Our postal service runs fulfilment depots where staff still stack cartons on pallets by hand.
We invite tenders for a palletizing cell: a six-axis collaborative arm on a column, with a carton gripper, an infeed conveyor, a status light and a movable operator screen.

1. We will take 1,000 cells a year, at a middle price. Our own fitters must be able to exchange a failed joint with hand tools.
2. The arm reaches 1300 mm and carries 12.5 kg at the tool face, gripper included. Base and shoulder turn at 120°/s, the other joints at 180°/s.
3. Cartons are 400 mm long, 300 to 380 mm wide, 217 mm high and weigh up to 7.5 kg. The cell stacks three a minute, in three layers, on a 1200 x 800 x 180 mm pallet. Loaded pallets travel double-stacked, so we need no fourth layer.
4. Packing benches hand over cartons 900 mm above the floor. The infeed starts at most 50 mm lower, holds two cartons, and brings them to the pick-up point unaided, at no more than 0.5 m/s.
5. The tool face follows ISO 9409-1-50-4-M6. The arm must also fit our existing pedestals: four M8 screws and two 8 mm pins on a 170 mm circle.
6. The control cabinet comes under another contract. It gives 48 V and 350 W lasting, backed by a battery, and a second output that its safety relay cuts. In a stop or power cut the arm must not sink, nor the carton fall.
7. People pass the cell unfenced. The arm is protected to IP54.
8. The cell weighs under 100 kg without pallet and cabinet. Each site has a steel floor plate, which can be drilled before it is laid.
9. The screen's middle is 1.0 to 1.2 m high, and its stand survives a 10° tilt. The status light is visible from there.
10. The maker works light alloys and assembles drives. It can pay for permanent moulds but not for stamping tools, and cannot age-harden castings.

## Design

**What the load asks of each joint**

The main static case is the arm stretched level, its tool pointing down, with 12.5 kg at the tool face. The load hangs 612.7 + 571.55 + 119.85 = 1304 mm from the shoulder axis, which takes 12.5 x 9.81 x 1.304 = 160 N m. The links' own weight brings the shoulder to about 298 N m and the elbow to about 137 N m, both estimates.

A carton asks less of shoulder and elbow, but more of the first wrist joint. Held out level, its middle is √(296² + 120²) = 319 mm from the first wrist axis, or 23.5 N m before gripper and wrist weight.

**Three joint sizes, one layout**

One joint size throughout would save tools. But the large gear and motor weigh 4.8 kg against 0.8 kg for the small set. Three large sets in the wrist would add 12 kg at about 1.2 m, or 140 N m. The shoulder would then need about 440 N m, beyond its 330 N m peak. So base and shoulder are large, the elbow medium and the wrists small.

All use a frameless motor and a 101:1 strain wave gear with a crossed roller output bearing:

- Large: 281 N m lasting, 330 peak. 2100 / 101 rpm is 125°/s.
- Medium: 140 N m lasting, 150 peak. 3100 / 101 rpm is 184°/s.
- Small: 0.5 x 101 x 0.75 = 38 N m lasting, 54 peak, at the same 184°/s.

With the tool pointing down, the elbow's estimated 137 N m are too close to its lasting 140 to count as within them. Tipped outward by 45°, the load hangs √(119.9² + 116.6²) - 119.9 = 47 mm further out and adds 6 N m, which takes the elbow just over. The shoulder is over in both cases: 298 N m already lies between its lasting and peak values. Full load at full stretch is therefore for short holds at most.

**Folding close enough to fill the pallet**

The far corner carton of the lowest layer asks for 887 mm between shoulder and wrist, of 1184 available. The near side is harder. A wide carton's middle place is only 353 mm from the base axis, and there the elbow folds to 162°. A forearm in line with the upper arm would strike it first. The forearm therefore runs 136.7 mm to the side, which leaves 40 mm between the tubes, and the elbow may fold to 165°.

The shoulder housing's underside is 990 mm above the floor. A carton lifted higher beside the column can meet it, so the near places of the top layer are filled first, from the open side.

**Links and their joints**

The upper arm is a 108 x 4 mm tube of 6063, the forearm 85 x 3 mm. Each is bonded and cross-pinned to turned collars. When the shoulder brake slips at 454 N m, the upper tube sees 16 MPa at its bored end, about a tenth of what 6063-T6 bears before it yields, so stiffness matters more than strength.

A bolted outside flange would stand beyond the 151 mm barrel. Instead each joint plugs into its neighbour and is held by radial countersunk screws under a rubber band: sixteen M5, sixteen M4 or eight M3. A dowel fixes the angle.

The housings are A356, cast in gravity dies. Machining them from solid would waste most of the block. They have 1° of draft, walls from 2.6 mm and machined seats, and are used without ageing. The elbow bend is cast round a sand core. Caps are moulded PC-ABS. Output flanges are turned from 7075.

**Stopping without dropping the carton**

Each motor shaft carries a toothed star between bronze washers. When power fails, a spring lifts a pin between its teeth, and the star slips at a set torque. The shoulder's 4.5 N m becomes 4.5 x 101 = 454 N m at the joint, 1.5 times the static load. The elbow gets 202 N m. A rigid lock would hold too, but would tear the carton off the gripper.

The cabinet's safety output alone feeds the gate drivers and brake solenoids. The lasting 48 V keeps the vacuum pump running through a stop.

**Gripping from the top**

Clamping jaws need room between cartons, which a full layer lacks. Four 40 mm suction cups stay inside the smallest carton's outline. Rated 42 N at 0.6 bar, they hold 4 x 42 x 0.7 / 0.6 = 196 N at 0.7 bar. With moves ramped at 1.5 m/s² and a friction of 0.5, a carton asks 7.5 x (9.81 + 1.5 / 0.5) = 96 N. Lifting it off the sloping infeed asks about 110 N. If one cup leaks, a centred carton hangs on the two across the diagonal, which hold 98 N: no real margin over the 96 N of level moves, and too little for the infeed's 110 N. More cups are needed, as the check below works out. A 12.5 kg carton would ask 160 N even in level moves, so this gripper stops at 7.5 kg.

A vacuum hose from the floor would have to twist across six joints. A 24 V pump sits under the gripper instead, fed from the tool socket.

**Wires through turning joints**

Power and data run from board to board through the hollow shafts. A full turn over 110 mm in a wrist is 3270°/m, and the wire is rated for 3440. Base and shoulder have 185 mm, 1950°/m against 2020. Both margins are thin, so the wires must outlast a twisting test before release, or give way to finer-stranded ones.

**A column that cannot stand alone**

To balance 298 N m on its own 200 mm square, the column would need about 298 / (9.81 x 0.1) = 300 kg over its foot. It is anchored to the floor plate from below. A welded steel column would need machining after welding. Four sawn 80 x 80 mm profiles need only tapped ends, and their slots carry the status light. A 25 mm plate joins them and takes the standard foot pattern.

**Bringing cartons down gently**

A driven belt needs a motor, a supply and guards. A 10.5° slope pulls a full carton with 7.5 x 9.81 x sin 10.5° = 13.4 N. Rolling free over 0.6 m, it could gather 8 J. Every third roller therefore has a damper of 2 N mm s, which should hold it to 0.2 to 0.4 m/s: a 300 mm carton may lie on only four, and then reaches 13.4 x 15² / (4 x 2) = 377 mm/s.

The rails are laser-cut and bent, since stamping tools are ruled out. The 44,000 roller axles a year pay for cold heading.

**Assembly and exchange**

Each joint is built and tested as a module. Base, shoulder and upper arm are joined on the bench. The column is anchored, the foot is pinned to it, and these three go on as one. Then the arm grows outward: plug in a module, drive its radial screws, stretch the band. Wires are connected once the next module is on, and the caps close after that. A fitter exchanges a joint in reverse order with hex keys.

**Check against the brief**

1. Exchange: met, each joint comes off by its radial screws and plugs. Volume: not shown; the hours for 6,000 joints a year must be worked out. Price: not costed, and needed before release.
2. Reach: met, 1304 mm. Payload: not shown even for short holds, since the tipped tool asks an estimated 304 of the shoulder's 330 N m peak and 143 of the elbow's 150. The links must be weighed and both sums redone. At full stretch the shoulder exceeds its lasting torque, and with the tool tipped outward the elbow does too. Whether it must hold that for long, which takes larger gears, is a question to the buyer. Speeds: met, 125 and 184°/s, but with a carton on the cups shoulder and elbow may move it at 0.5 m/s at most.
3. Cartons and three layers: within reach at the far and near places, with under 3° left at the elbow. Where a 300 mm carton waits on the infeed next to none is left, so the infeed must move outward; that pick-up and the tight paths beside the shoulder are then to be tested. Three a minute: to be tested.
4. Infeed height: met, the top roller is 865 mm high. Two cartons: met, 800 mm on 1002 mm rails. But a carton under about 375 mm wide must lie crosswise, or it can fall between the rails, which stand 328 mm apart. A sheet on the cross beams, open only above the carton sensor, must close that gap; it lies about 10 mm under the rollers' tops, so that sagging cartons don't drag on it. An arm that turns without lifting its carton first would swing it into the infeed, so the sheet and the arm's paths over it must be worked out together. Arrival speed: to be tested.
5. Tool face: met, four M6 on a 50 mm circle, with a 63 mm spigot and a 6 mm pin. Foot pattern: met, four M8 screws and two 8 mm pins on 170 mm.
6. Holding the arm: missed by a little. The brakes hold it, but a shaft may turn by up to 90° before a tooth meets its pin. At the shoulder that is 90 / 101 = 0.9°, or 20 mm at the tool. In a stop the drives therefore turn each star against its load until a tooth has just passed its pin, and hold it there while the pin rises. Only then may the safety relay cut, and that delay is still to be agreed. Holding the carton: missed by the sum. A stop on the shoulder or elbow brake asks an estimated 271 or 285 N of the cups, more than their 196 N. The carton should slide by less than 10 mm, but both brakes acting together are not covered. Together they could ask 271 + 285 - 7.5 x 9.81 = 482 N, so twelve such cups, each with its own flow-stop valve, must replace the four: 12 x 49 = 588 N, or a bare 10 x 49 = 490 N if one leaks. That is too close for an estimate, which also leaves out the base's and wrists' brakes, so the count may have to rise. The 350 W: not shown. The lasting 48 V alone draws 7.3 x 48 = 350 W in use, before brakes, scanners and a larger pump, so all loads must be summed, and the moves slowed if they exceed it.
7. Unfenced use and IP54: to be tested. The joints have lip seals, slide rings, bands and cap gaskets. The stretched arm swings its tool at 2.7 m/s, so safety scanners must slow it before anyone is within reach.
8. Mass: 93.9 kg by estimate, which leaves 6.1 kg for the further cups, the scanners, the infeed sheet and a steadier screen stand; to be weighed with them. Anchoring: met by sixteen M8 threads in the column's lower end; their screws depend on the floor plate and are not included.
9. Screen height: met, 1105 mm. Tilt: about 33° estimated, to be tested. Legs of 200 mm and a weight of 3 kg would reach about 11°, but a push of only 6 to 9 N on the screen, depending on how the castors point, would tip the stand. So the legs are 400 mm long and the weight is 6.2 kg. The stand's 12.7 kg then lie at least 218 mm in front of the line between its rear wheels, and bear a push of 12.7 x 9.81 x 218 / 1105 = 25 N from the front. At a slant from behind about 16 N tip it, so even a light shove upsets it: longer legs or a heavier weight must be laid out first. The status light is visible from the screen, but the column hides it from the opposite side.
10. Maker's limits: met; no part that it makes is stamped, and no casting is aged.

**Still to do**

The model that follows lacks the twelve cups, the scanners and the infeed sheet, and all five points hold up its release:

1. Work out what all six brakes together ask of the cups, and lay out the twelve or more with their valves, hoses and pump.
2. Place the scanners, and measure which speed is harmless.
3. Move the infeed outward, size its sheet together with the arm's paths over it, steady the screen stand, and weigh the cell: with these, the cups and the scanners it must stay under 100 kg.
4. Agree the relay's delay and the scanners' inputs with the cabinet's maker, and measure the remaining sag.
5. Weigh the links and redo the torque sums, sum all electrical loads, test the wires by twisting, and work out the price and the hours for the joints.

design.py (build123d, millimetres) builds the pieces and their assembly, and ends with product, the parts list, where each made piece names the folder of its shop programs. Its other words: bodies: what moves as one, the first standing still; joins: how the copies of a body hold; joints: a tree, each at 0 in the pose drawn; stops: copies that meet at the end of a range; couples: gears, screws, belts and cables; followers: pushed along until they touch; springs: their two ends; order: each copy with the way it comes from, and how far; show: about six seconds of the product at work; stands: false if it is held, hung or bolted down; mounted: what a wall, door or bench holds; yearly: how many are made in a year; spec: the ratings, loads, sizes and flows of such a product; drives: what moves each axis; tools: tool points with their payload; harnesses: wires and cables with their ends, holds and runs, cut to length. Part 1 of 4:

FILE: design.py
"""Palletizing cell: a six-axis collaborative arm of 1300 mm reach on a profile column, with a vacuum gripper
a gravity roller conveyor and a screen stand."""
import math
from collections import defaultdict
from dataclasses import dataclass, replace
from functools import cache
from typing import NamedTuple

from build123d import *


UP, DOWN = (0, 0, 1), (0, 0, -1)
ON = (Align.CENTER, Align.CENTER, Align.MIN)
UNDER = (Align.CENTER, Align.CENTER, Align.MAX)
PITCH = {2: 0.4, 3: 0.5, 4: 0.7, 5: 0.8, 6: 1.0, 8: 1.25, 12: 1.75}
CLEARANCE = {2: 2.4, 3: 3.4, 4: 4.5, 5: 5.5, 6: 6.6, 8: 9}
CAP_HEAD = {2: 3.8, 3: 5.5, 4: 7, 5: 8.5, 6: 10, 8: 13}
COUNTERBORE = {2: 4.4, 3: 6, 4: 8, 5: 9.5, 6: 11, 8: 14}
LEAD_IN = 0.5
SLIP, RIM_SLIP = 0.04, 0.1  # play of a pilot and of a rim in a housing, taken off the shaft
PRESS, BEARING_PRESS = 0.04, 0.01  # interference of a press fit, and of a bearing's outer ring (N7)
BEARING_CLEARANCE = "C4"  # of the shaft's bearings, ISO 5753: both rings of the front one are pressed
GLUE_GAP = 0.05
KEY, KEY_LENGTH, KEY_OUT, KEY_Z, KEY_FLOOR = 4, 8, 2, -5, -7.5  # the dowels that clock necks, tubes and stators, and a neck's slot
DRAW = 0.04  # a neck's countersinks lie so much nearer its shoulder than the threads, and draw the spigot home
GEAR_PILOT_PLAY = 0.01  # of the end plate's spigot in the flexspline's rim
DOWEL_FLOAT = 0.6  # radial room of a dowel in the slot of an output flange or of the gripper's adapter

# ---------------------------------------------------------------- the arm
SHOULDER_HEIGHT, UPPER_ARM, FOREARM = 180.7, 612.7, 571.55
WRIST_OFFSET, WRIST_LENGTH, TOOL_LENGTH = 174.15, 119.85, 116.55
UPPER_ARM_OFFSET, FOREARM_OFFSET = 176, 39.3

SHELL, SLEEVE, DRAFT, BLEND = 3, 3.2, 1, 8  # housing walls, core draft and the blend of the side port
PORT_STEP, NECK_STEP = 0.5, 1.4  # side port and its neck, under the barrel's radius
JOINT_GAP = 1.2  # between a neck and the next housing, filled by the slide ring
FLANGE_TOP = -0.5  # face between output flange and output ring
FRONT_BEARING_Z, BEARING_PLAY, BEARING_SHOULDER = 2, 0.15, 1.3  # the fixed bearing, between the flange's pilot and the output ring's shoulder
SNAP_RING, SNAP_SLOT = 1.2, 1.3  # the ring that locks the shaft in that bearing, and its groove
GEAR_CORD, CORD_GROOVE, SHAFT_LIP = 1, (1.4, 0.75), 0.25  # the gear's O-rings, their grooves, and the shaft seals' grip
PAD = 1.5  # machined pad on the motor deck
GASKET, GASKET_GAP = 2, 1.35  # the foam, free and squeezed; the pillars set the gap
SEAL_LIP, BAND_STRETCH, BAND_LIP = 0.45, 0.5, 0.3  # lips and band are drawn so far into what they press on
SEALING_WASHER = 0.5  # under the caps' screws
CAP_WALL, CAP_LIP, CAP_TAPER, CAP_RECESS, CAP_SEAT = 2.2, 1.2, 2.5, 4, 2.2
BOARD, BOARD_STANDOFF, COVER = 1.6, 20, 1.5
WASHER, STAR, STAR_TEETH, BRAKE_STROKE, BRAKE_LIFT, BRAKE_NUT = 1.5, 2, 4, 3, 4, 3
BRAKE_PIN, PIN_LENGTH, PIN_POCKET = 8, 9, (5, 6.5)
PIN_TOP = BRAKE_LIFT + WASHER + STAR - BRAKE_STROKE  # over the deck, with the brake released
BUSH, BUSH_COLLAR, BUSH_TOP, BUSH_FLOOR, BUSH_FOOT, BUSH_VENT = 11, 12.5, PIN_TOP, -5.5, -6.5, 2  # the pin's bush; heights from the deck
PIN_SPRING = {"wire": 0.25, "outer": 4, "active_coils": 12, "free_length": 15, "fitted_length": PIN_TOP - PIN_LENGTH + PIN_POCKET[1] - BUSH_FLOOR}
BRAKE_FLAT, BRAKE_PLAY, BRAKE_PITCH = 0.8, 0.15, 1  # the shaft's two flats, the play of what sits there, and its thread
MAGNET_RING, MOTOR_READER, READER_GAP, OUTPUT_READER, READER_SCREW_Y = 2, 1.5, 1, 2.5, 4.2
TRACK_STEP, TUBE_SEAT, TUBE_LIP, TUBE_OUT = 0.6, 5, 1, 3  # the encoder track's shoulder; the wire tube's seat, lip and end over the board
HEAT_BLOCK, HEAT_ANGLE, HEAT_SCREW_Y, HEAT_PAD = (12, 36, 18), 170, 12, 2.5  # under the large and medium boards' bridges
GROMMET_HOLE, GROMMET_BORES, WIRE_SLOT = 5, {"Grommet": 3.5, "Wrist grommet": 2.4}, 2.5
SLEEVE_BORE, SLEEVE_GRIP = 2.2, -3  # where the last joint's wires are held, under its output flange
LEAD_TUBE, LEAD_TUBE_SPAN = (6, 1), (-3, 22)  # guards a wrist's motor leads: diameter and wall, and its ends from the deck
OUTPUT_SCREWS, GEAR_SCREWS = 16, 12  # of every size of gear
DOWEL_ANGLE = 180 / OUTPUT_SCREWS  # midway between two output screws
BRAKE_ANGLE, LEADS_ANGLE = 60, 213  # round the joint's axis, from the side port
SOLENOID_FRAME, SOLENOID_STEEL, SOLENOID_AXIS, SOLENOID_SCREW_ZS = (11, 12, 20), 1, 6.3, (5, 15)  # open frame 0420
SOLENOID_LIFT, COIL_R, ARMATURE_R, PUSH_PIN_R, POLE_CONE, SOLENOID_OHMS = 1, 4.6, 2.5, 1, (5, 8), 18
# Sockets of the small drive board: power and bus on the port side and on the shaft side, motor, output encoder, brake
SOCKETS = {"J1": (22, -13), "J3": (25, 10), "J2": (4, -22), "J4": (-17, 12), "J5": (-26, 1), "J6": (-4, 27), "J7": (-3, 19)}
SOCKETS_BESIDE_BLOCK = {"J4": (0, -14), "J5": (-15.5, 1)}  # where a heat block lies under the board
TOOL_SOCKETS = {"J1": (22, 0), "J3": (-22, 0), "J4": (0, 21), "J5": (0, -16)}  # power, bus, force sensor, tool socket
BUS_AMPS = (8, 7, 5, 3, 2.5, 2, 1)  # lasting current into each joint, and into the tool flange


class RingSpring(NamedTuple):
    outside: float
    bore: float
    sheet: float
    free: float
    fitted: float
    newtons: float


@dataclass(frozen=True)
class Module:
    """One size of joint. Its z runs from the housing's mouth to the cap, and its side port looks along +x."""
    name: str
    r: float  # barrel
    band: float
    port_z: float
    port_x: float
    rim: float  # above the port's axis
    rim_slant: float
    crown: float  # the cap's top, above the port's axis
    crown_slant: float
    crown_edge: float
    cap_screw_r: float
    cap_screw_angles: tuple
    pillar: float
    screw: int  # thread of the gear, output and band screws
    flange_r: float
    band_screws: int
    gear_size: int
    gear_r: float
    gear_bolt_r: float
    gear_first_screw: float
    gear_screw: int
    output_r: float
    output_bolt_r: float
    output_screw: int
    gear_z: float
    gear_length: float
    spline_rim: float
    plate: float
    floor: float
    cam: float  # width of the wave generator
    reader_angle: float
    bearing: tuple  # name, bore, outside, width, outside of the inner ring
    wave: RingSpring  # preloads the shaft's bearings
    seal: tuple  # of the shaft: outside, width
    snap_ring: tuple  # groove's diameter, radial width
    shaft_bore: float
    tube: tuple  # wire tube: diameter, wall
    stator_r: float
    air_gap_r: float
    stack: float
    winding: float
    deck: float
    star_r: float
    spring: RingSpring  # presses the brake's washers
    board_r: float
    cover_standoff: float

    neck_r = property(lambda j: j.r - NECK_STEP)
    port_mouth = property(lambda j: j.flange_r - 1.2)
    countersink = property(lambda j: 2.24 * j.screw + 0.5)
    band_screw_z = property(lambda j: j.countersink / 2 + 0.5 - j.band)
    pitch_r = property(lambda j: j.gear_size * 1.27)
    gear_angles = property(lambda j: spaced(GEAR_SCREWS, j.gear_first_screw))
    shaft_r = property(lambda j: j.bearing[1] / 2)
    seat_r = property(lambda j: (j.bearing[2] - BEARING_PRESS) / 2)
    seal_r = property(lambda j: j.seal[0] / 2)
    nose_z = property(lambda j: LEAD_IN - j.seal[1])
    tube_stop = property(lambda j: -j.seal[1] - TUBE_SEAT)
    flange_web = property(lambda j: j.tube_stop - TUBE_LIP)
    rim_cord_r = property(lambda j: j.gear_pilot_r + 1.5)
    flange_cord_r = property(lambda j: j.bearing[2] / 2 + 3.5)
    cam_seat_r = property(lambda j: j.shaft_r + 1.2)
    rotor_seat_r = property(lambda j: j.shaft_r - 0.2)
    brake_seat_r = property(lambda j: math.floor(j.spring.bore) / 2)
    magnet_seat_r = property(lambda j: j.brake_seat_r - BRAKE_FLAT - 0.1)
    magnet_r = property(lambda j: j.brake_seat_r + 9)
    magnet_z = property(lambda j: j.shaft_end - MAGNET_RING)
    gear_pilot_r = property(lambda j: j.output_r + 2)
    cam_z = property(lambda j: FRONT_BEARING_Z + j.bearing[3] + 2)
    gear_end = property(lambda j: j.gear_z + j.gear_length)
    plate_z = property(lambda j: j.gear_end + j.spline_rim)
    floor_z = property(lambda j: j.plate_z + j.plate)
    seal_top = property(lambda j: j.floor_z + j.seal[1])
    floor_top = property(lambda j: j.floor_z + j.floor)
    rear_bearing_z = property(lambda j: j.floor_z - 1.5 - j.wave.fitted - j.bearing[3])
    stack_z = property(lambda j: j.floor_z + 2 + j.winding)
    stack_top = property(lambda j: j.stack_z + j.stack)
    deck_z = property(lambda j: j.stack_top + j.winding + 3)
    deck_top = property(lambda j: j.deck_z + j.deck)
    brake_z = property(lambda j: j.deck_top + BRAKE_LIFT)
    nut_z = property(lambda j: j.brake_z + 2 * WASHER + STAR + j.spring.fitted)
    shaft_end = property(lambda j: j.board_z - MOTOR_READER - READER_GAP)
    board_z = property(lambda j: j.deck_top + BOARD_STANDOFF)
    board_top = property(lambda j: j.board_z + BOARD)
    board_flat = property(lambda j: j.stator_r + 3)
    port_grommet_x = property(lambda j: j.board_flat + GROMMET_HOLE / 2)
    cover_z = property(lambda j: j.board_top + j.cover_standoff)
    standoff_r = property(lambda j: max(j.stator_r - 5, j.star_r + 5))  # however they are turned, their corners clear the star by 1.8 or more
    pad_r = property(lambda j: j.standoff_r + 4)
    leads_r = property(lambda j: max(j.stator_r - 6, j.star_r + 5))
    wrist = property(lambda j: j.name == "Small")
    pin_r = property(lambda j: j.star_r - 0.5)
    plunger_r = property(lambda j: j.pin_r + 3)
    stator_key_z = property(lambda j: j.floor_top + 6.5)
    cooled = property(lambda j: not j.wrist)  # a wrist's bridges lose under 1 W, and need no heat block
    heat_block_at = property(lambda j: Rot(0, 0, HEAT_ANGLE) * Pos(j.star_r + 2 + HEAT_BLOCK[0] / 2, 0, j.deck_top))
    solenoid_at = property(lambda j: Rot(0, 0, BRAKE_ANGLE) * Pos(j.plunger_r, 0, j.board_top + SOLENOID_LIFT))


LARGE = Module(
    "Large", r=75.5, band=14, port_z=85, port_x=77, rim=57, rim_slant=18, crown=90, crown_slant=7, crown_edge=9,
    cap_screw_r=65.5, cap_screw_angles=tuple(range(30, 360, 60)),
    # the inside of the base and shoulder joints
    pillar=70, screw=5, flange_r=70, band_screws=16,
    gear_size=32, gear_r=71, gear_bolt_r=66, gear_first_screw=15, gear_screw=55,
    output_r=55, output_bolt_r=50, output_screw=16,
    gear_z=6.5, gear_length=35.5, spline_rim=3, plate=6, floor=9, cam=14, reader_angle=120,
    bearing=("6805", 25, 37, 7, 28.8), wave=RingSpring(36.6, 30.6, 0.4, 3.4, 1.7, 60), seal=(32, 4), snap_ring=(24.2, 2), shaft_bore=18, tube=(16, 1),
    stator_r=50, air_gap_r=35, stack=32, winding=7, deck=6, star_r=32, spring=RingSpring(45, 22.4, 1.25, 2.85, 2.4, 1140), board_r=60, cover_standoff=30)
MEDIUM = Module(
    "Medium", r=60, band=12, port_z=62, port_x=68, rim=53, rim_slant=15, crown=77, crown_slant=8, crown_edge=8,
    cap_screw_r=51, cap_screw_angles=tuple(range(45, 360, 90)),
    # the inside of the elbow joint
    pillar=45, screw=4, flange_r=55.5, band_screws=16,
    gear_size=25, gear_r=55.5, gear_bolt_r=51, gear_first_screw=0, gear_screw=40,
    output_r=42.5, output_bolt_r=38.5, output_screw=12,
    gear_z=5.5, gear_length=25.5, spline_rim=2.5, plate=5, floor=7, cam=10, reader_angle=105,
    bearing=("6804", 20, 32, 7, 23.8), wave=RingSpring(31.6, 26.4, 0.4, 3, 1.6, 50), seal=(26, 4), snap_ring=(19.2, 1.75), shaft_bore=14, tube=(12, 1),
    stator_r=42.5, air_gap_r=30, stack=23, winding=6, deck=5, star_r=27, spring=RingSpring(35.5, 18.3, 0.9, 2.05, 1.6, 625), board_r=53, cover_standoff=20)
SMALL = Module(
    "Small", r=45, band=10, port_z=58, port_x=51.85, rim=30, rim_slant=22, crown=55, crown_slant=6, crown_edge=5,
    cap_screw_r=36.5, cap_screw_angles=(60, 180, 300),
    # the inside of the wrist joints
    pillar=45, screw=3, flange_r=41, band_screws=8,
    gear_size=17, gear_r=41, gear_bolt_r=37, gear_first_screw=15, gear_screw=30,
    output_r=30, output_bolt_r=27, output_screw=10,
    gear_z=5, gear_length=17, spline_rim=2.5, plate=4, floor=6, cam=7, reader_angle=90,
    bearing=("6803", 17, 26, 5, 19.9), wave=RingSpring(25.6, 21.4, 0.3, 2.7, 1.4, 40), seal=(23, 3), snap_ring=(16.4, 1.75), shaft_bore=10.5, tube=(9, 1),
    stator_r=30, air_gap_r=20, stack=10, winding=5, deck=4.5, star_r=21.5, spring=RingSpring(28, 14.2, 0.8, 1.8, 1.6, 360), board_r=39, cover_standoff=20)
SMALL_LONG = replace(SMALL, port_x=WRIST_OFFSET - FOREARM_OFFSET - SMALL.port_z - SMALL.band)  # housing of wrist 2
LARGE_BASE = replace(LARGE, spring=LARGE.spring._replace(sheet=0.8, free=1.8, fitted=1.05, newtons=305))  # the base's brake holds no weight, and is light
MODULES = (LARGE, MEDIUM, SMALL)

FOOT_R, FOOT_RIM, FOOT_BOLT_R, FOOT_PIN = 95, 16, 85, 8
FOOT_MOUTH = SHOULDER_HEIGHT - LARGE.port_z
FOOT_HOLLOW_R, FOOT_CEILING, FOOT_WEB = 72, 67, 7
FOOT_BAYS = ((86, 26), (80, 46))  # radius and depth of the bays between the bolts and pins
FOOT_LOBE, FOOT_LOBE_R, FOOT_BAY_CORNER = 15, 88, 8.5
BOLT_POCKET_R, BOLT_POCKET_FLARE = 8.5, 50
LEAD_D, LEAD_NOTCH, LEAD_REACH = 9, (12, 16), 350
FERRITE_D, FERRITE_FLATS, FERRITE_LENGTH, FERRITE_Y = 23, 19, 28, 56
GLAND_THREAD, GLAND_STUD, GLAND_LENGTH = 16, 6, 21
GLAND_PLATE_R, GLAND_PLATE, GLAND_SCREW_R, GLAND_WAY = 21, 4, 15.5, 20
FOOT_PIN_HOLE, FOOT_PIN_SLOT, FOOT_PIN_DEPTH = 8.05, 12, 10
EARTH_SPOT = (30, 0, FOOT_CEILING + FOOT_WEB)

BEND_RADIUS, BEND_WALL = 62, 5.2
BEND_ELBOW = UPPER_ARM_OFFSET - FOREARM_OFFSET - MEDIUM.port_z  # from the forearm's axis to the elbow's mouth
BEND_FOREARM = 78.7


class Tube(NamedTuple):
    r: float
    wall: float


class Collar(NamedTuple):
    """The flared end of an arm tube, which plugs into a port of that module's size."""
    module: Module
    tube: Tube
    flare: float
    pin_angle: float = 180  # of the cross pin through tube and lap


UPPER_TUBE, FOREARM_TUBE = Tube(54, 4), Tube(42.5, 3)
TUBE_LAP, TUBE_SKIM = 20, 0.5  # bonded lap of the collars
SHOULDER_COLLAR, ELBOW_COLLAR = Collar(LARGE, UPPER_TUBE, 34), Collar(MEDIUM, UPPER_TUBE, 16)
BEND_COLLAR, WRIST_COLLAR = Collar(MEDIUM, FOREARM_TUBE, 29), Collar(SMALL, FOREARM_TUBE, 11, 0)
UPPER_TUBE_LENGTH = UPPER_ARM - sum(c.module.port_x + c.module.band + c.flare for c in (SHOULDER_COLLAR, ELBOW_COLLAR))
FOREARM_TUBE_LENGTH = FOREARM - BEND_FOREARM - BEND_COLLAR.flare - SMALL.port_x - SMALL.band - WRIST_COLLAR.flare

# Tool flange, ISO 9409-1-50-4-M6; z from the mouth of wrist 3
TOOL_FACE = SMALL.port_z - TOOL_LENGTH
ISO_SPIGOT_R, ISO_SPIGOT, ISO_RECESS_R, ISO_RECESS, ISO_BOLT_R, ISO_PIN = 31.5, 6.5, 15.75, 6.2, 25, 6
TOOL_ROOM_R, SENSOR_Z, SENSOR, SENSOR_RIM_R, SENSOR_HUB_R = 39.7, -42, 10, 35.7, 20
SENSOR_PILOT_R, SENSOR_PILOT, SENSOR_PIN = 10, 2.5, 3
SENSOR_RIM_SCREWS, SENSOR_HUB_SCREWS = 10, 8
TOOL_BOARD_R, TOOL_STANDOFF_R, TOOL_STANDOFF = 30, 26, 5
TOOL_BOARD_Z = SENSOR_Z + SENSOR + TOOL_STANDOFF
TOOL_SEAL_Z, TOOL_SEAL_CORD, TOOL_PLAY = -48, 2, 0.3
SOCKET_Z, SOCKET_FLAT, SOCKET_LAND, SOCKET_OUT, SOCKET_IN = -23, 42, (46, 14), 8, 6
SOCKET_PLATE, SOCKET_SCREW_X = (31, 13, 2), 11

# ---------------------------------------------------------------- the cell
class Slot(NamedTuple):
    """T-slot of a profile family."""
    mouth: float
    lip: float
    width: float
    shoulder: float
    depth: float
    core: float
    corner: float


SLOT_8, SLOT_5 = Slot(8.2, 4.3, 20, 6.8, 12.2, 6.8, 4), Slot(5.2, 1.8, 11.4, 3, 6.1, 4.2, 2)
BAR, SMALL_BAR, END_CAP = 40, 20, 4

COLUMN_HEIGHT, COLUMN_WIDTH, TOP_PLATE = 885, 200, 25
COLUMN_BAR = 2 * BAR
COLUMN_PITCH = COLUMN_WIDTH - COLUMN_BAR
TOWER_D, TOWER_OUT, TOWER_Z, TOWER_BASE, TOWER_LENS, TOWER_CAP = 37, 35, 592, 138, 38, 16
TOWER_SCREW_Z = -32

TOOL_POINT = Vector(-727, 37, 903)  # the tool face, pointing down
ADAPTER = 9
GRIP_RAIL, GRIP_CROSS = 392, 128
GRIP_RAIL_Y = (GRIP_CROSS + SMALL_BAR) / 2
GRIP_Z = -ADAPTER - SMALL_BAR / 2  # middle of the rails, from the tool face
GRIP_UNDER = -ADAPTER - SMALL_BAR
CUP_X, CUP_OUT = 156, 17
BRACKET_WIDTH, BRACKET_OUT, BRACKET_SHEET, BRACKET_SCREW_X = 46, 32, 2.5, 16
STEM_R, STEM_BODY, STEM_STUD, STEM_THREAD, STEM_PORT_Z, STEM_FLAT = 10, 17, 12, 12, -6.5, 8.5
STEM_TURN, FITTING = 55, 16.7  # the fittings point under the rails
G_EIGHTH, G_EIGHTH_PITCH = 9.73, 0.907  # G1/8
NIPPLE, NIPPLE_STUD, CUP_R, CUP_HEIGHT = 6, 6.5, 20, 19  # the cup as it grips, its fold drawn shut
PUMP, PUMP_SCREW_Y, PUMP_PORT_X, PUMP_PORT = (56, 84, 28), 34, 15, 4

CARTON, WIDE_CARTON = (400, 300, 217), (400, 380, 217)
CARTON_GRAMS = 7500
PALLET, PALLET_CORNER = (800, 1200, 180), Vector(-953, -590, 0)

CONVEYOR_AT, CONVEYOR_SPAN, CONVEYOR_TRACK, SLOPE = Vector(286, 33, 0), 1042, 360, 10.5
LEG_LIFT, TIE_Z, PIVOT_Z, HINGE, HINGE_CHEEK, HINGE_BASE = 48, 280, 606, 25, 7, 8
LEVELLING_FOOT, LEVELLING_STUD, FOOT_PAD = 21, 40, 3
LOW_LEG = PIVOT_Z - HINGE - LEG_LIFT
HIGH_LEG = LOW_LEG + CONVEYOR_SPAN * math.tan(math.radians(SLOPE))
BEAM_SPAN = CONVEYOR_SPAN / math.cos(math.radians(SLOPE))
BEAM_LENGTH = CONVEYOR_TRACK + BAR
RAIL_Y, RAIL_WIDTH, RAIL_HEIGHT, RAIL_SHEET, RAIL_UNDER, RAIL_LENGTH = 182, 36, 31, 1.5, -8, 1002
ROLLER_D, ROLLER_PITCH, ROLLERS, AXLE_Z = 30, 45, 22, 25
AXLE, AXLE_TIP, AXLE_HOLLOW, AXLE_CLINCH, AXLE_PLAY = 5, 3.6, 2.4, (5.6, 0.6), 0.3
BRAKED_EVERY, DAMPER = 3, 20  # every third roller has a damper inside
CARTON_SENSOR, CARTON_SENSOR_Y = (20, 32, 14), 100  # under the waiting carton
RAIL_SCREW_X, GUIDE_SCREW_X = 10 * ROLLER_PITCH, 7 * ROLLER_PITCH
HANGER_SHEET, HANGER_LENGTH, HANGER_SIDE, HANGER_TAB, HANGER_RELIEF, HANGER_PLAY = 2, 74, 22, (30, 28), 7, 0.4
HANGER_SCREW_X = (BEAM_SPAN - BAR) / 2 - RAIL_SCREW_X
GUIDE_LENGTH, GUIDE_HEIGHT, GUIDE_FOOT, GUIDE_OUT, GUIDE_SHEET = 866, 65, 38, 22, 3
GUIDE_CREASE, GUIDE_FLARE = 30, 20  # the guides stand 411 apart at the rollers, and open to 427
STOP, STOP_Y, STOP_HOLES = (36, 96, 6), 164, (0, 44, 60)

STAND_AT, STAND_HEADING = Vector(717, -642, 0), 218
POST_FACE, POST_WALL, POST_LENGTH, STAND_LEG = 19, 1.6, 1060, 400
CASTOR_HEIGHT, CASTOR_WHEEL, CASTOR_PLATE, CASTOR_SCREW_X, CASTOR_TRAIL = 104, 75, (80, 40, 10), 30, 22
STAND_WEIGHT, WEIGHT_X, WEIGHT_SCREW_XS = (250, 40, 80), 100, (-60, 100)  # under the leg that the screen faces
SCREEN, BEZEL, SCREEN_Z = (280, 218, 16), 8, 1105
VESA, SCREEN_PLATE, SCREEN_PLATE_SCREW_Y = 75, (95, 95, 5), 25  # VESA 75


# ================================================================ sketches and holes
def polar(r, angle, z=0):
    return (r * math.cos(math.radians(angle)), r * math.sin(math.radians(angle)), z)


def spaced(count, first=0):
    return [first + k * 360 / count for k in range(count)]


def tan(angle):
    return math.tan(math.radians(angle))


def outline(points, plane=Plane.XZ):
    """A closed outline. A third number rounds that corner if positive, and chamfers it if negative."""
    with BuildSketch(plane) as sketch:
        Polygon(*[p[:2] for p in points], align=None)
        for x, y, size in (p for p in points if len(p) == 3):
            corner = sketch.vertices().sort_by_distance((x, y, 0))[0]
            if size > 0:
                fillet(corner, size)
            else:
                chamfer(corner, -size)
    return sketch.sketch


def angle_section(wide, high, sheet):
    """Sheet bent once, its outer corner at the origin and its inner radius one thickness."""
    return [(0, 0, 2 * sheet), (wide, 0), (wide, sheet), (sheet, sheet, sheet), (sheet, high), (0, high)]


def channel_section(wide, high, sheet):
    half = [(wide / 2, 0, 2 * sheet), (wide / 2, high), (wide / 2 - sheet, high), (wide / 2 - sheet, sheet, sheet)]
    return half + [(-p[0], *p[1:]) for p in reversed(half)]


class Holes(NamedTuple):
    """Like holes: their mouths, the way in, and how they are finished."""
    at: list
    along: tuple
    d: float
    depth: float
    kind: str = "drill"  # drill, tap or ream
    through: bool = True
    counterbore: tuple = (0, 0)
    countersink: float = 0
    fine: float = 0

    pitch = property(lambda h: h.fine or PITCH[h.d])
    drill_d = property(lambda h: round((h.d - h.pitch) * 10 + 0.01) / 10 if h.kind == "tap" else h.d - 0.2 * (h.kind == "ream"))
    drill_depth = property(lambda h: h.depth + (0 if h.through or h.kind == "drill" else 3 * h.pitch if h.kind == "tap" else 1))


def cut_holes(*sets):
    """Cuts the holes from the piece that is being built."""
    for h in sets:
        with Locations(*[Plane(p, z_dir=h.along) for p in h.at]):
            Cylinder(h.d / 2, h.depth, align=ON, mode=Mode.SUBTRACT)
            if h.drill_depth > h.depth:
                Cylinder(h.drill_d / 2, h.drill_depth, align=ON, mode=Mode.SUBTRACT)
            if h.counterbore[0]:
                Cylinder(h.counterbore[0] / 2, h.counterbore[1], align=ON, mode=Mode.SUBTRACT)
            if h.countersink:
                Cone(h.countersink / 2, 0.5, h.countersink / 2 - 0.5, align=ON, mode=Mode.SUBTRACT)


def turned(section, *holes):
    with BuildPart() as piece:
        revolve(outline(section), Axis.Z)
        cut_holes(*holes)
    return piece.part


def ring_section(inner, outer, low, high):
    return [(inner, low), (outer, low), (outer, high), (inner, high)]


# ================================================================ housings
def port_plane(j):
    """Where the mouth of the neighbouring module, or a collar's shoulder, lies in front of the side port."""
    return Plane((j.port_x + j.band, 0, j.port_z), x_dir=UP, z_dir=(1, 0, 0))


def slanted(z, slant, x=0):
    return Plane((x, 0, z + x * tan(slant)), x_dir=(1, 0, tan(slant)), z_dir=(-tan(slant), 0, 1))


def rim_plane(j, lift=0):
    return slanted(j.port_z + j.rim + lift, j.rim_slant)


def cap_screw_seats(j):
    spots = [polar(j.cap_screw_r, a) for a in j.cap_screw_angles]
    return [Vector(x, y, j.port_z + j.crown + x * tan(j.crown_slant) - CAP_RECESS) for x, y, _ in spots]


def pillar_feet(j):
    return [seat - Vector(0, 0, CAP_SEAT + j.pillar) for seat in cap_screw_seats(j)]


def band_angles(j):
    return spaced(j.band_screws, 180 / j.band_screws)


def neck_holes(j, plane):
    """Countersunk holes round a neck, which the band covers."""
    middle = plane.from_local_coords((0, 0, j.band_screw_z - DRAW))
    mouths = [plane.from_local_coords(polar(j.neck_r, a, j.band_screw_z - DRAW)) for a in band_angles(j)]
    return [Holes([tuple(p)], tuple((middle - p).normalized()), CLEARANCE[j.screw], j.neck_r - j.flange_r + 0.5, countersink=j.countersink) for p in mouths]


def key_slot(j):
    """The slot in a neck's end that takes the spigot's dowel, so that the two fit one way only."""
    with BuildSketch() as slot:
        with Locations(((j.flange_r + j.neck_r) / 2, 0)):
            Rectangle(j.neck_r - j.flange_r + KEY, KEY + SLIP)
    return slot.sketch


def neck_bore(j):
    """The seat of an output flange or collar, from its shoulder to the neck's end."""
    return [(j.flange_r, -j.band), (j.flange_r, -JOINT_GAP, -0.3)]


def neck_section(j, lift=0):
    points = [(j.neck_r, -j.band), (j.neck_r, -JOINT_GAP), *reversed(neck_bore(j))]
    return [(p[0], p[1] + lift, *p[2:]) for p in points]


def cut_neck(j, plane):
    """Cuts a neck's screw holes and key slot from the piece that is being built."""
    cut_holes(*neck_holes(j, plane))
    extrude(plane * key_slot(j), KEY_FLOOR, dir=plane.z_dir, mode=Mode.SUBTRACT)


@cache
def housing_skin(j, stock=0):
    """Barrel and side port, blended, up to the neck's shoulder. With stock, as cast."""
    with BuildPart() as skin:
        with Locations((0, 0, j.port_z)):
            Cylinder(j.r, 4 * j.r, rotation=(0, 0, 180))
        with Locations(port_plane(j).offset(-j.port_x - j.band)):
            Cylinder(j.r - PORT_STEP, 2 * j.r, align=ON)
        fillet([e for e in skin.edges() if e.geom_type not in (GeomType.LINE, GeomType.CIRCLE)], min(BLEND, j.r / 7))
        split(bisect_by=Plane.XY.offset(-stock), keep=Keep.TOP)
        split(bisect_by=rim_plane(j, stock), keep=Keep.BOTTOM)
        split(bisect_by=port_plane(j).offset(stock - JOINT_GAP if stock else -j.band), keep=Keep.BOTTOM)
    return skin.part


def shell_inside(j, z):
    return j.r - SHELL - (j.port_z + j.rim + j.r * tan(j.rim_slant) - z) * tan(DRAFT)


@cache
def cap_room(j):
    """The room that opens to the cap: round the motor sleeve and over its deck, less ribs and pillar bosses."""
    top, sleeve, shoulder = j.port_z + j.crown + 10, j.stator_r + SLEEVE, j.deck_top - PAD
    with BuildPart() as room:
        revolve(outline([
            (0, j.deck_top), (j.pad_r, j.deck_top), (j.pad_r + 0.5, shoulder), (sleeve, shoulder, 2),
            (sleeve + (shoulder - j.floor_top) * tan(DRAFT), j.floor_top, 1.2), (shell_inside(j, j.floor_top), j.floor_top, 1.2),
            (shell_inside(j, top), top), (0, top)]), Axis.Z)
        for angle, foot in zip(j.cap_screw_angles, pillar_feet(j)):
            height = foot.Z + 0.5 - j.floor_z
            root = 4.2 + height * tan(DRAFT)
            with BuildSketch(Plane((0, 0, j.floor_z), x_dir=polar(1, angle), z_dir=UP)):
                with Locations((j.cap_screw_r + 10, 0)):
                    SlotCenterToCenter(20, 2 * root)
            extrude(amount=height, taper=DRAFT, mode=Mode.SUBTRACT)
            if j.cap_screw_r - sleeve > 4.2:  # a web ties the boss to the sleeve
                with BuildSketch(Plane((0, 0, j.floor_z), x_dir=polar(1, angle), z_dir=UP)):
                    with Locations(((j.stator_r + j.cap_screw_r) / 2, 0)):
                        Rectangle(j.cap_screw_r - j.stator_r, 6)
                extrude(amount=min(height, shoulder - j.floor_z) - 4, taper=DRAFT, mode=Mode.SUBTRACT)
    return room.part


@cache
def port_room(j):
    """The side port's bore, which stops at the gear's barrel and opens above it."""
    top, mouth = j.port_z + j.r, j.port_mouth
    with BuildPart() as room:
        with Locations(port_plane(j)):
            Cone(mouth - (j.port_x + j.band) * tan(DRAFT), mouth, j.port_x + j.band, align=UNDER)
        barrel = [(0, 0), (j.r - 0.3, 0), (j.r - 0.3, j.floor_top + 3), (shell_inside(j, j.floor_top + 3) - 0.3, j.floor_top + 3),
                  (shell_inside(j, top) - 0.3, top), (0, top)]
        revolve(outline(barrel, Plane.YZ), Axis.Z, mode=Mode.SUBTRACT)
    return room.part


def gear_bore(j):
    """Seats of the gear and the stator, and the room of the end windings."""
    return [(0, 0), (j.gear_r + LEAD_IN, 0), (j.gear_r, LEAD_IN), (j.gear_r, j.floor_z),
            (j.stator_r + GLUE_GAP, j.floor_z, -LEAD_IN), (j.stator_r + GLUE_GAP, j.stack_top),
            (j.stator_r - 1.8, j.stack_top), (j.stator_r - 2, j.deck_z, 1.5), (0, j.deck_z)]


def gear_spots(j, z):
    return [polar(j.gear_bolt_r, a, z) for a in j.gear_angles]


def reader_way(j, z, depth):
    """The hole for the output encoder's cable."""
    return Holes([polar(j.gear_bolt_r, j.reader_angle, z)], UP, 4.2, depth)


def stator_key_hole(j):
    return Holes([(j.stator_r + 4, 0, j.stator_key_z)], (-1, 0, 0), KEY, 4.5, "ream")


def housing_holes(j):
    block_screws = [tuple((j.heat_block_at * Pos(0, y, 0)).position) for y in (-HEAT_SCREW_Y, HEAT_SCREW_Y) if j.cooled]
    (tube, wall), leads = LEAD_TUBE, Holes([polar(j.leads_r, LEADS_ANGLE, j.deck_top)], DOWN, 7, j.deck + 1)
    if j.wrist:
        leads = leads._replace(d=tube - 2 * wall, depth=j.deck + 2, through=False, counterbore=(tube + 2 * GLUE_GAP, -LEAD_TUBE_SPAN[0]))
    return [
        Holes(gear_spots(j, j.floor_z), UP, j.screw, j.floor, "tap"),
        reader_way(j, j.floor_z, j.floor),
        Holes([(0, 0, j.deck_top)], DOWN, 2 * j.shaft_r + 2, j.deck),
        leads,
        Holes([polar(j.pin_r, BRAKE_ANGLE, j.deck_top)], DOWN, BUSH, j.deck, "ream"),
        Holes([polar(j.standoff_r, a, j.deck_top) for a in spaced(3)] + block_screws, DOWN, 3, STUD if j.wrist else j.deck, "tap"),
        Holes([(p.X, p.Y, p.Z + 0.5) for p in pillar_feet(j)], DOWN, 3, 7, "tap", False, (7, 0.5))]


def make_housing(j):
    with BuildPart() as housing:
        add(housing_skin(j))
        with BuildPart(port_plane(j)):
            add(turned(neck_section(j)))
        add(cap_room(j), mode=Mode.SUBTRACT)
        add(port_room(j), mode=Mode.SUBTRACT)
        revolve(outline(gear_bore(j)), Axis.Z, mode=Mode.SUBTRACT)
        cut_holes(*housing_holes(j), stator_key_hole(j))
        cut_neck(j, port_plane(j))
    return housing.part


BEND_PORTS = (Plane((0, 0, BEND_ELBOW), x_dir=(1, 0, 0), z_dir=UP), Plane((BEND_FOREARM, 0, 0), x_dir=UP, z_dir=(1, 0, 0)))


def bend_body(r, past):
    """A quarter turn of radius r, whose ends run on to `past` beyond the two port planes."""
    with BuildPart() as bend:
        with BuildSketch(Plane.XY.offset(BEND_RADIUS)):
            Circle(r)
        revolve(axis=Axis((BEND_RADIUS, 0, BEND_RADIUS), (0, -1, 0)), revolution_arc=90)
        for port in BEND_PORTS:
            with Locations(port.offset(past)):
                Cylinder(r, port.origin.length + past - BEND_RADIUS, align=UNDER)
    return bend.part


def make_elbow_bend():
    j = MEDIUM
    with BuildPart() as bend:
        add(bend_body(j.r - PORT_STEP, -j.band))
        add(bend_body(j.r - PORT_STEP - BEND_WALL, 0), mode=Mode.SUBTRACT)
        for port in BEND_PORTS:
            with Locations(port):
                add(turned(neck_section(j)))
            cut_neck(j, port)
    return bend.part


# ================================================================ caps and seals
def slanted_disc(plane, r):
    """The cut of a slanted plane through an upright cylinder."""
    with BuildSketch(plane) as disc:
        Ellipse(r / plane.z_dir.Z, r)
    return disc.sketch


def cap_plane(j, lift=0):
    return rim_plane(j, GASKET_GAP / rim_plane(j).z_dir.Z + lift)


def cap_dome(j, rings, wall):
    crown = slanted(j.port_z + j.crown - wall, j.crown_slant, x=0.8)
    with BuildPart() as dome:
        loft([*(slanted_disc(cap_plane(j, z), r) for r, z in rings), slanted_disc(crown, j.r - CAP_TAPER - wall)], ruled=True)
        fillet(dome.faces().filter_by(GeomType.PLANE).sort_by(Axis.Z)[-1].edges(), j.crown_edge - wall)
    return dome.part


@cache
def cap_outside(j):
    with BuildPart() as cap:
        add(cap_dome(j, [(j.r + CAP_LIP, 0), (j.r + CAP_LIP - 0.05, 2.6), (j.r - 0.1, 4)], 0))
        for angle, seat in zip(j.cap_screw_angles, cap_screw_seats(j)):  # the screws' pockets run out through the edge
            with BuildSketch(Plane(seat, x_dir=polar(1, angle), z_dir=DOWN).offset(-8)):
                with Locations((8, 0)):
                    SlotCenterToCenter(16, 7)
            extrude(amount=8, taper=3, mode=Mode.SUBTRACT)
        with Locations(*cap_screw_seats(j)):
            Cylinder(CLEARANCE[3] / 2, CAP_SEAT, align=UNDER, mode=Mode.SUBTRACT)
    return cap.part


@cache
def cap_inside(j):
    with BuildPart() as room:
        add(cap_dome(j, [(j.r - CAP_WALL + 0.2, 0), (j.r - CAP_WALL - 0.1, 2)], CAP_WALL))
        for angle, seat in zip(j.cap_screw_angles, cap_screw_seats(j)):  # screw bosses, run into the wall
            with BuildSketch(Plane(seat - Vector(0, 0, CAP_SEAT), x_dir=polar(1, angle), z_dir=DOWN).offset(-8)):
                with Locations((5, 0)):
                    SlotCenterToCenter(10, 10)
            extrude(amount=8, taper=3, mode=Mode.SUBTRACT)
    return room.part


def make_cap(j):
    with BuildPart() as cap:
        add(cap_outside(j))
        add(cap_inside(j), mode=Mode.SUBTRACT)
    return cap.part


def make_gasket(j):
    stretch = 1 / rim_plane(j).z_dir.Z
    with BuildPart() as gasket:
        with BuildSketch():
            Ellipse(j.r * stretch, j.r)
            Ellipse((j.r - 3.2) * stretch, j.r - 3.2, mode=Mode.SUBTRACT)
        extrude(amount=GASKET)
    return gasket.part


def make_sealing_washer():
    return turned(ring_section(1.6, 3, 0, SEALING_WASHER))


def band_section(j):
    bore = j.neck_r - BAND_STRETCH
    return [(bore, -j.band), (j.r, -j.band), (j.r + 0.3, -j.band / 2), (j.r - 0.1, BAND_LIP), (j.r - 0.8, BAND_LIP),
            (j.neck_r, -JOINT_GAP), (bore, -JOINT_GAP - 0.5)]


def make_band(j):
    return turned(band_section(j))


def slide_ring_section(j):
    return ring_section(j.flange_r + 0.2, j.neck_r - 0.1, -JOINT_GAP, -0.2)


def make_slide_ring(j):
    return turned(slide_ring_section(j))


# ================================================================ gear, shaft and output
def output_spots(j, z):
    return [polar(j.output_bolt_r, a, z) for a in spaced(OUTPUT_SCREWS)]


def dowel_spot(j, z):
    return polar(j.output_bolt_r, DOWEL_ANGLE, z)


def band_threads(j):
    return [Holes([polar(j.flange_r, a, j.band_screw_z)], polar(-1, a), j.screw, 2 * j.screw + 1, "tap", False) for a in band_angles(j)]


def key_seat(j):
    return Holes([(j.flange_r, 0, KEY_Z)], (-1, 0, 0), KEY, KEY_LENGTH - KEY_OUT, "ream", False)


def output_flange_section(j):
    """Its pilot shuts the front bearing in, and holds the front shaft seal. The wire tube stands on a lip in its middle."""
    rim, pilot, dish = j.flange_r - RIM_SLIP / 2, j.seat_r - SLIP / 2, j.output_bolt_r - j.screw - 2
    seat, lip, top, floor = (j.tube[0] + SLIP) / 2, j.tube[0] / 2 - j.tube[1], FRONT_BEARING_Z - BEARING_PLAY, -j.seal[1]
    return [(lip, j.flange_web, -LEAD_IN), (dish, j.flange_web, 0.5), (dish, -j.band), (rim, -j.band, -0.3), (rim, FLANGE_TOP), (pilot, FLANGE_TOP),
            (pilot, top, -0.3), (j.seal_r, top, -LEAD_IN), (j.seal_r, floor), (seat, floor, -0.3), (seat, j.tube_stop), (lip, j.tube_stop)]


def output_flange_holes(j):
    return Holes(output_spots(j, -j.band), UP, CLEARANCE[j.screw], j.band + FLANGE_TOP, counterbore=(COUNTERBORE[j.screw], j.screw + 0.5))


def dowel_slot(d, r, angle):
    """A pilot centres the flange. The dowel only clocks it, so its slot runs toward the axis."""
    with BuildSketch() as slot:
        with PolarLocations(r, 1, angle):
            SlotCenterToCenter(DOWEL_FLOAT, d + SLIP)
    return slot.sketch


def make_output_flange(j):
    with BuildPart() as flange:
        revolve(outline(output_flange_section(j)), Axis.Z)
        cut_holes(output_flange_holes(j), *band_threads(j), key_seat(j))
        extrude(dowel_slot(j.screw, j.output_bolt_r, DOWEL_ANGLE), j.band, dir=DOWN, mode=Mode.SUBTRACT)
    return flange.part


def end_plate_section(j):
    """Its spigot centres it in the gear, and its rim is clear of the housing. The rear bearing slides in its seat (H7), against the wave washer.
    The boss on its back holds the rear shaft seal."""
    rim, seat, lip, hub = j.gear_r - 0.2, j.bearing[2] / 2 + 0.005, j.shaft_r + 1.5, j.bearing[2] / 2 + 3.5
    low, stop = j.rear_bearing_z, j.rear_bearing_z + j.bearing[3] + j.wave.fitted
    spigot, face, top = j.gear_pilot_r - GEAR_PILOT_PLAY / 2, j.gear_end + 1.2, j.seal_top + LEAD_IN
    return [(seat, low, -0.3), (hub, low, -LEAD_IN), (hub, face, 0.5), (spigot, face, -0.3), (spigot, j.plate_z), (rim, j.plate_z), (rim, j.floor_z, -LEAD_IN),
            (hub, j.floor_z, 0.5), (hub, top, -LEAD_IN), (j.seal_r, top, -LEAD_IN), (j.seal_r, j.floor_z), (lip, j.floor_z), (lip, stop), (seat, stop)]


def gear_holes(j, z, depth):
    return [Holes(gear_spots(j, z), UP, CLEARANCE[j.screw], depth), reader_way(j, z, depth)]


def keeper_spots(j, z):
    """Two small screws, unevenly spaced, clock the end plate and keep it on the gear while that goes into the housing."""
    return [polar(j.gear_bolt_r, j.reader_angle + a, z) for a in (60, 210)]


def end_plate_holes(j):
    return [*(h._replace(along=DOWN) for h in gear_holes(j, j.floor_z, j.plate)),
            Holes(keeper_spots(j, j.floor_z), DOWN, CLEARANCE[2], j.plate, counterbore=(COUNTERBORE[2], 2.3))]


def make_end_plate(j):
    return turned(end_plate_section(j), *end_plate_holes(j))

def shaft_section(j):
    """Seal land, front journal, wave generator seat and its collar, rear journal, seal land, rotor seat, the brake's seat with its thread,
    and the encoder ring's seat. The bearings slip over the lands."""
    front, cam_end, end = FRONT_BEARING_Z + j.bearing[3], j.cam_z + j.cam, j.shaft_end
    journal, cam, collar, rotor = j.shaft_r + 0.005, j.cam_seat_r + PRESS / 2, j.shaft_r + 2.5, j.rotor_seat_r
    land, groove, rear = j.shaft_r - SLIP / 2, FRONT_BEARING_Z - SNAP_SLOT / 2, j.rear_bearing_z + j.bearing[3]
    return [(j.shaft_bore / 2, j.nose_z), (land, j.nose_z, -0.8), (land, groove), (journal, groove), (journal, front), (cam, front, -0.3),
            (cam, cam_end), (collar, cam_end), (collar, cam_end + 2), (j.cam_seat_r, cam_end + 4), (j.cam_seat_r, j.rear_bearing_z),
            (journal, j.rear_bearing_z), (journal, rear), (land, rear), (land, j.stack_z - 1), (rotor, j.stack_z - 1), (rotor, j.brake_z, -0.3),
            (j.brake_seat_r, j.brake_z), (j.brake_seat_r, j.magnet_z, -0.3), (j.magnet_seat_r, j.magnet_z), (j.magnet_seat_r, end, -0.3), (j.shaft_bore / 2, end)]


def snap_groove(j):
    return ring_section(j.snap_ring[0] / 2, j.cam_seat_r, FRONT_BEARING_Z - SNAP_SLOT, FRONT_BEARING_Z)


def make_shaft(j):
    with BuildPart() as shaft:
        revolve(outline(shaft_section(j)), Axis.Z)
        revolve(outline(snap_groove(j)), Axis.Z, mode=Mode.SUBTRACT)
        with Locations((0, 0, j.brake_z)), PolarLocations(j.brake_seat_r - BRAKE_FLAT, 2, 90):  # flats, which drive the friction washers
            Box(j.shaft_r, 2 * j.shaft_r, j.shaft_end - j.brake_z, align=(Align.MIN, Align.CENTER, Align.MIN), mode=Mode.SUBTRACT)
    return shaft.part


def make_snap_ring(j):
    """It takes the wave generator's thrust toward the cap, 207 N at most, after 0.1 of travel and the bearing's float: the encoder ring stays 0.75 or more from its reader."""
    groove, width = j.snap_ring
    with BuildPart() as ring:
        revolve(outline(ring_section(groove / 2, groove / 2 + width, FRONT_BEARING_Z - SNAP_RING, FRONT_BEARING_Z)), Axis.Z)
        Box(groove, 3, FRONT_BEARING_Z, align=(Align.MIN, Align.CENTER, Align.MIN), mode=Mode.SUBTRACT)
    return ring.part


def make_shaft_seal(j):
    """The air side lies on z = 0, and the lip looks toward the grease."""
    r, rim, width = j.shaft_r, j.seal_r + PRESS, j.seal[1]
    return turned([(r + 0.7, 0), (rim, 0, -0.4), (rim, width, -0.4), (rim - 1, width), (rim - 1, 1), (r + 1.4, 1), (r + 0.7, width - 0.2), (r - SHAFT_LIP, 0.72 * width)])


def cord_groove(r, z):
    """The groove of an O-ring in a face at this height."""
    wide, deep = CORD_GROOVE
    return ring_section(r - wide / 2, r + wide / 2, z - deep, z + deep)


def grooved(ring, r, z):
    with BuildPart() as piece:
        add(ring)
        revolve(outline(cord_groove(r, z)), Axis.Z, mode=Mode.SUBTRACT)
    return piece.part


def make_o_ring(r, cord):
    with BuildPart() as ring:
        Torus(r, cord / 2)
    return ring.part


def wire_tube_span(j):
    return j.tube_stop, j.board_top + TUBE_OUT


def guide_tube_section(size, span):
    d, wall = size
    return [(*corner, -0.3) for corner in ring_section(d / 2 - wall, d / 2, *span)]


def make_wire_tube(j):
    """Ground laminate tube, bonded into the output flange. Its top runs in a bush in the drive board."""
    return turned(guide_tube_section(j.tube, wire_tube_span(j)))


def make_lead_tube():
    """Bonded into a wrist's deck, it takes the motor's leads past the brake star and through the board."""
    return turned(guide_tube_section(LEAD_TUBE, LEAD_TUBE_SPAN))


def make_tube_bush(j):
    """z from the board's top."""
    bore, seat = j.tube[0] / 2 + 0.1, (j.tube[0] + PRESS) / 2 + 1
    return turned([(bore, -3, -0.4), (seat, -3, -0.3), (seat, 0), (bore + 3, 0), (bore + 3, 1), (bore, 1)])


def make_wire_sleeve():
    """It grips the wires where they leave the last joint's output flange."""
    plug, bore, tip = SMALL.tube[0] / 2 - SMALL.tube[1] + 0.1, SLEEVE_BORE / 2, SLEEVE_GRIP - 1
    return turned([(bore, tip), (2.5, tip), (3.5, -1), (5, -1, 0.5), (5, 0), (plug, 0), (plug, 3, -LEAD_IN), (2.5, 3), (bore, SLEEVE_GRIP + 1)])


def race(j):
    """Radius, height and half diagonal of the crossed rollers' track."""
    return j.output_r + 0.5, j.gear_z + j.gear_length / 2 + 1, j.screw + 0.5


def reader_threads(j):
    spots = [Vector(j.gear_bolt_r, y, j.gear_z).rotate(Axis.Z, j.reader_angle) for y in (-READER_SCREW_Y, READER_SCREW_Y)]
    return Holes([tuple(p) for p in spots], UP, 2, 4.5, "tap")


def keeper_threads(j):
    return Holes(keeper_spots(j, j.gear_end), DOWN, 2, 9, "tap")


def make_outer_ring(j):
    (r, z, half), bore, rim = race(j), j.output_r + 2, j.gear_r - RIM_SLIP / 2
    section = [(j.output_r + 4, j.gear_z), (rim, j.gear_z, -0.3), (rim, j.gear_end, -0.3), (bore, j.gear_end), (bore, z + half - 1.5),
               (r + half, z), (bore, z - half + 1.5), (bore, j.gear_z + 3), (j.output_r + 4, j.gear_z + 3)]
    return grooved(turned(section, *gear_holes(j, j.gear_z, j.gear_length), reader_threads(j), keeper_threads(j)), j.rim_cord_r, j.gear_end)


def make_crossed_rollers(j):
    r, z, half = race(j)  # the rollers as the ring that they sweep
    return turned([(r - half + 0.06, z), (r + 0.03, z - half + 0.03), (r + half, z), (r + 0.03, z + half - 0.03)])


def output_threads(j):
    return Holes(output_spots(j, FLANGE_TOP), UP, j.screw, 2 * j.screw, "tap")


def make_output_ring(j):
    (r, z, half), web = race(j), j.cam_z - 1.5  # 202 inner teeth, drawn at their pitch circle
    track, stop = j.output_r - TRACK_STEP, j.gear_z - 0.5
    lip, shoulder = j.seat_r - BEARING_SHOULDER, FRONT_BEARING_Z + j.bearing[3]
    top = shoulder + BEARING_SHOULDER
    section = [(j.seat_r, FLANGE_TOP, -LEAD_IN), (track, FLANGE_TOP, -LEAD_IN), (track, stop), (j.output_r, stop), (j.output_r, z - half + 0.5), (r - half, z),
               (j.output_r, z + half - 0.5), (j.output_r, j.gear_end - 1), (j.pitch_r + 1, j.gear_end - 1), (j.pitch_r + 1, j.cam_z + j.cam + 1),
               (j.pitch_r, j.cam_z + j.cam), (j.pitch_r, web), (j.seat_r + 3, web), (j.seat_r + 2, top), (lip, top), (lip, shoulder), (j.seat_r, shoulder)]
    return grooved(turned(section, output_threads(j), Holes([dowel_spot(j, FLANGE_TOP)], UP, j.screw, 5)), j.flange_cord_r, FLANGE_TOP)


def make_flexspline(j):
    cup, rim = j.pitch_r - 0.05, j.gear_r - 0.2  # hat type, 200 teeth
    section = [(cup - 0.8, j.cam_z - 0.5), (cup, j.cam_z - 0.5), (cup, j.gear_end), (rim, j.gear_end), (rim, j.plate_z),
               (j.gear_pilot_r, j.plate_z, -0.2), (j.gear_pilot_r, j.gear_end + 0.8), (cup - 0.8, j.gear_end + 0.8)]
    keepers = Holes(keeper_spots(j, j.gear_end), UP, CLEARANCE[2], j.spline_rim)
    return grooved(turned(section, *gear_holes(j, j.gear_end, j.spline_rim), keepers), j.rim_cord_r, j.plate_z)


def make_wave_generator(j):
    rim, low, high = j.pitch_r - 0.9, j.cam_z, j.cam_z + j.cam  # oval cam with its thin bearing, drawn round
    hub, race_r = j.cam_seat_r + 3, rim - j.cam / 2
    return turned([(j.cam_seat_r, low), (hub, low), (hub, low + 2), (race_r, low + 2), (race_r, low), (rim, low, -LEAD_IN), (rim, high), (race_r, high),
                   (race_r, high - 2), (hub, high - 2), (hub, high), (j.cam_seat_r, high, -LEAD_IN)])


def make_output_seal(j):
    r, z = j.output_r, j.gear_z
    return turned([(r + 1, z), (r + 4, z), (r + 4, z + 3), (r + 3, z + 3), (r + 3, z + 1), (r + 1.8, z + 1), (r + 0.8, z + 2.8), (r - SEAL_LIP, z + 2.4)])


def ball_track(j, r):
    """The balls as the ring that they sweep, drawn with the outer ring"""
    middle = j.bearing[3] / 2
    return [(r, middle - 0.9), (r - 0.6, middle - 0.6), (r - 0.6, middle + 0.6), (r, middle + 0.9)]


def make_bearing_inner(j):
    _, bore, _, width, shoulder = j.bearing
    return turned([(bore / 2, 0, -0.3), (shoulder / 2, 0), *ball_track(j, shoulder / 2), (shoulder / 2, width), (bore / 2, width, -0.3)])


def make_bearing_outer(j):
    _, _, outside, width, shoulder = j.bearing
    bore = shoulder / 2 + 0.05
    return turned([(bore, 0), (outside / 2, 0, -0.3), (outside / 2, width, -0.3), (bore, width), *reversed(ball_track(j, bore))])


def make_wave_washer(j):
    crest = (j.wave.fitted - j.wave.sheet) / 2
    rims = [Edge.make_spline([polar(d / 2, a, crest + crest * math.cos(math.radians(3 * a))) for a in spaced(36)], periodic=True)
            for d in (j.wave.bore, j.wave.outside)]
    with BuildPart() as washer:
        extrude(Face.make_surface_from_curves(*rims), j.wave.sheet, dir=UP)
    return washer.part


# ================================================================ motor, brake, encoders, board
def make_stator(j):
    with BuildPart() as stator:
        add(turned(ring_section(j.air_gap_r, j.stator_r, j.stack_z, j.stack_top)))
        with Locations((0, 0, j.stack_z)), PolarLocations(j.air_gap_r, 12):  # slot mouths
            Box(2, 1.5, j.stack, align=ON, mode=Mode.SUBTRACT)
        with Locations((j.stator_r, 0, j.stack_z)):  # keyway, which brings the leads under their hole
            Box(2.6, KEY + 0.2, j.stack, align=ON, mode=Mode.SUBTRACT)
        for root, tip in ((j.stack_z, j.stack_z - j.winding), (j.stack_top, j.stack_top + j.winding)):
            inner, outer = j.air_gap_r + 1.3, j.stator_r - 2.7
            revolve(outline([(inner, root), (outer, root), (outer, tip, 1.5), (inner, tip, 1.5)]), Axis.Z)
    return stator.part


def make_rotor(j):
    bore, rim, low, high = j.rotor_seat_r + 0.02, j.air_gap_r - 0.5, j.stack_z - 1, j.stack_top + 1
    web, mouth = (low + high) / 2, j.shaft_r + 0.05
    with BuildPart() as rotor:
        revolve(outline([(bore, low), (mouth, low), (mouth, low - 1.5, -0.8), (bore + 3, low - 1.5), (bore + 3, low), (rim, low), (rim, high, -LEAD_IN),
                         (rim - 6, high), (rim - 6, web), (bore + 3, web), (bore + 3, high), (bore, high)]), Axis.Z)
        with Locations((0, 0, low)), PolarLocations(rim, 10):  # gaps between the magnets
            Box(4, 1, high - low, align=ON, mode=Mode.SUBTRACT)
    return rotor.part


def make_brake_star(j):
    """It slips between its greased washers at 4.5, 2 and 0.9 N m: one and a half times what the stretched, loaded arm puts on the shaft, or more.
    The base's holds no weight, and slips at 1.2 N m. They are set no harder, because a stop on them must leave the carton on the cups."""
    with BuildPart() as star:
        with BuildSketch() as sketch:
            Circle(j.spring.outside / 2 + 0.25)
            with PolarLocations(j.star_r / 2, STAR_TEETH, BRAKE_ANGLE + 180 / STAR_TEETH):
                Rectangle(j.star_r + 2, j.star_r / 5)
            Circle(j.star_r, mode=Mode.INTERSECT)
            fillet([v for v in sketch.vertices() if math.hypot(v.X, v.Y) < j.star_r - 1 and abs(v.Y) > 0.01], 1.5)
            Circle(j.brake_seat_r + BRAKE_PLAY, mode=Mode.SUBTRACT)
        extrude(amount=STAR)
    return star.part


def make_friction_washer(j):
    bore = j.brake_seat_r + BRAKE_PLAY
    with BuildSketch() as eye:
        Circle(bore)
        Rectangle(2 * bore, 2 * (bore - BRAKE_FLAT), mode=Mode.INTERSECT)
    with BuildPart() as washer:
        Cylinder(j.spring.outside / 2 + 0.25, WASHER, align=ON)
        extrude(eye.sketch, WASHER, dir=UP, mode=Mode.SUBTRACT)
    return washer.part


def make_disc_spring(j):
    bore, rim, sheet, high = j.spring.bore / 2, j.spring.outside / 2, j.spring.sheet, j.spring.fitted
    return turned([(bore, high - sheet), (rim - 0.5, 0), (rim, 0), (rim, sheet), (bore + 0.5, high), (bore, high)])


def brake_nut_section(j):
    return [(j.brake_seat_r, 0), (j.brake_seat_r + 7, 0), (j.brake_seat_r + 7, BRAKE_NUT, -0.3), (j.brake_seat_r, BRAKE_NUT)]


def brake_nut_holes(j):
    """Its thread, and two holes for a pin spanner."""
    return [Holes([(0, 0, BRAKE_NUT)], DOWN, 2 * j.brake_seat_r, BRAKE_NUT, "tap", fine=BRAKE_PITCH),
            Holes([polar(j.brake_seat_r + 4, a, BRAKE_NUT) for a in spaced(2)], DOWN, 2, BRAKE_NUT)]


def make_brake_nut(j):
    """It is turned until the star slips at its torque, and then locked with thread locker."""
    return turned(brake_nut_section(j), brake_nut_holes(j)[1])


def make_magnet_ring(j):
    """It lies on a shoulder of the shaft, clear of the brake's nut."""
    return turned(ring_section(j.magnet_seat_r + 0.02, j.magnet_r, j.magnet_z, j.shaft_end))


def make_output_track(j):
    bore, rim, low, high = j.output_r - TRACK_STEP + 0.02, j.output_r + 1.5, j.gear_z - 4, j.gear_z - 0.5
    return turned([(bore, low), (rim, low), (rim, high), (bore, high, -0.3)])


def make_output_reader(j):
    inner = j.output_r + 2
    with BuildPart() as reader:
        with Locations(((inner + j.gear_bolt_r + 2.5) / 2, 0, 0)):
            Box(j.gear_bolt_r + 2.5 - inner, 2 * READER_SCREW_Y + 4, OUTPUT_READER, align=UNDER)
        cut_holes(Holes([(j.gear_bolt_r, y, 0) for y in (-READER_SCREW_Y, READER_SCREW_Y)], DOWN, CLEARANCE[2], OUTPUT_READER))
    return reader.part


def make_motor_reader():
    with BuildPart() as reader:
        Box(5, 6, MOTOR_READER, align=UNDER)
    return reader.part


SOLENOID_THREADS = Holes([(-SOLENOID_AXIS, 0, z) for z in SOLENOID_SCREW_ZS], (1, 0, 0), 2, SOLENOID_STEEL, "tap")
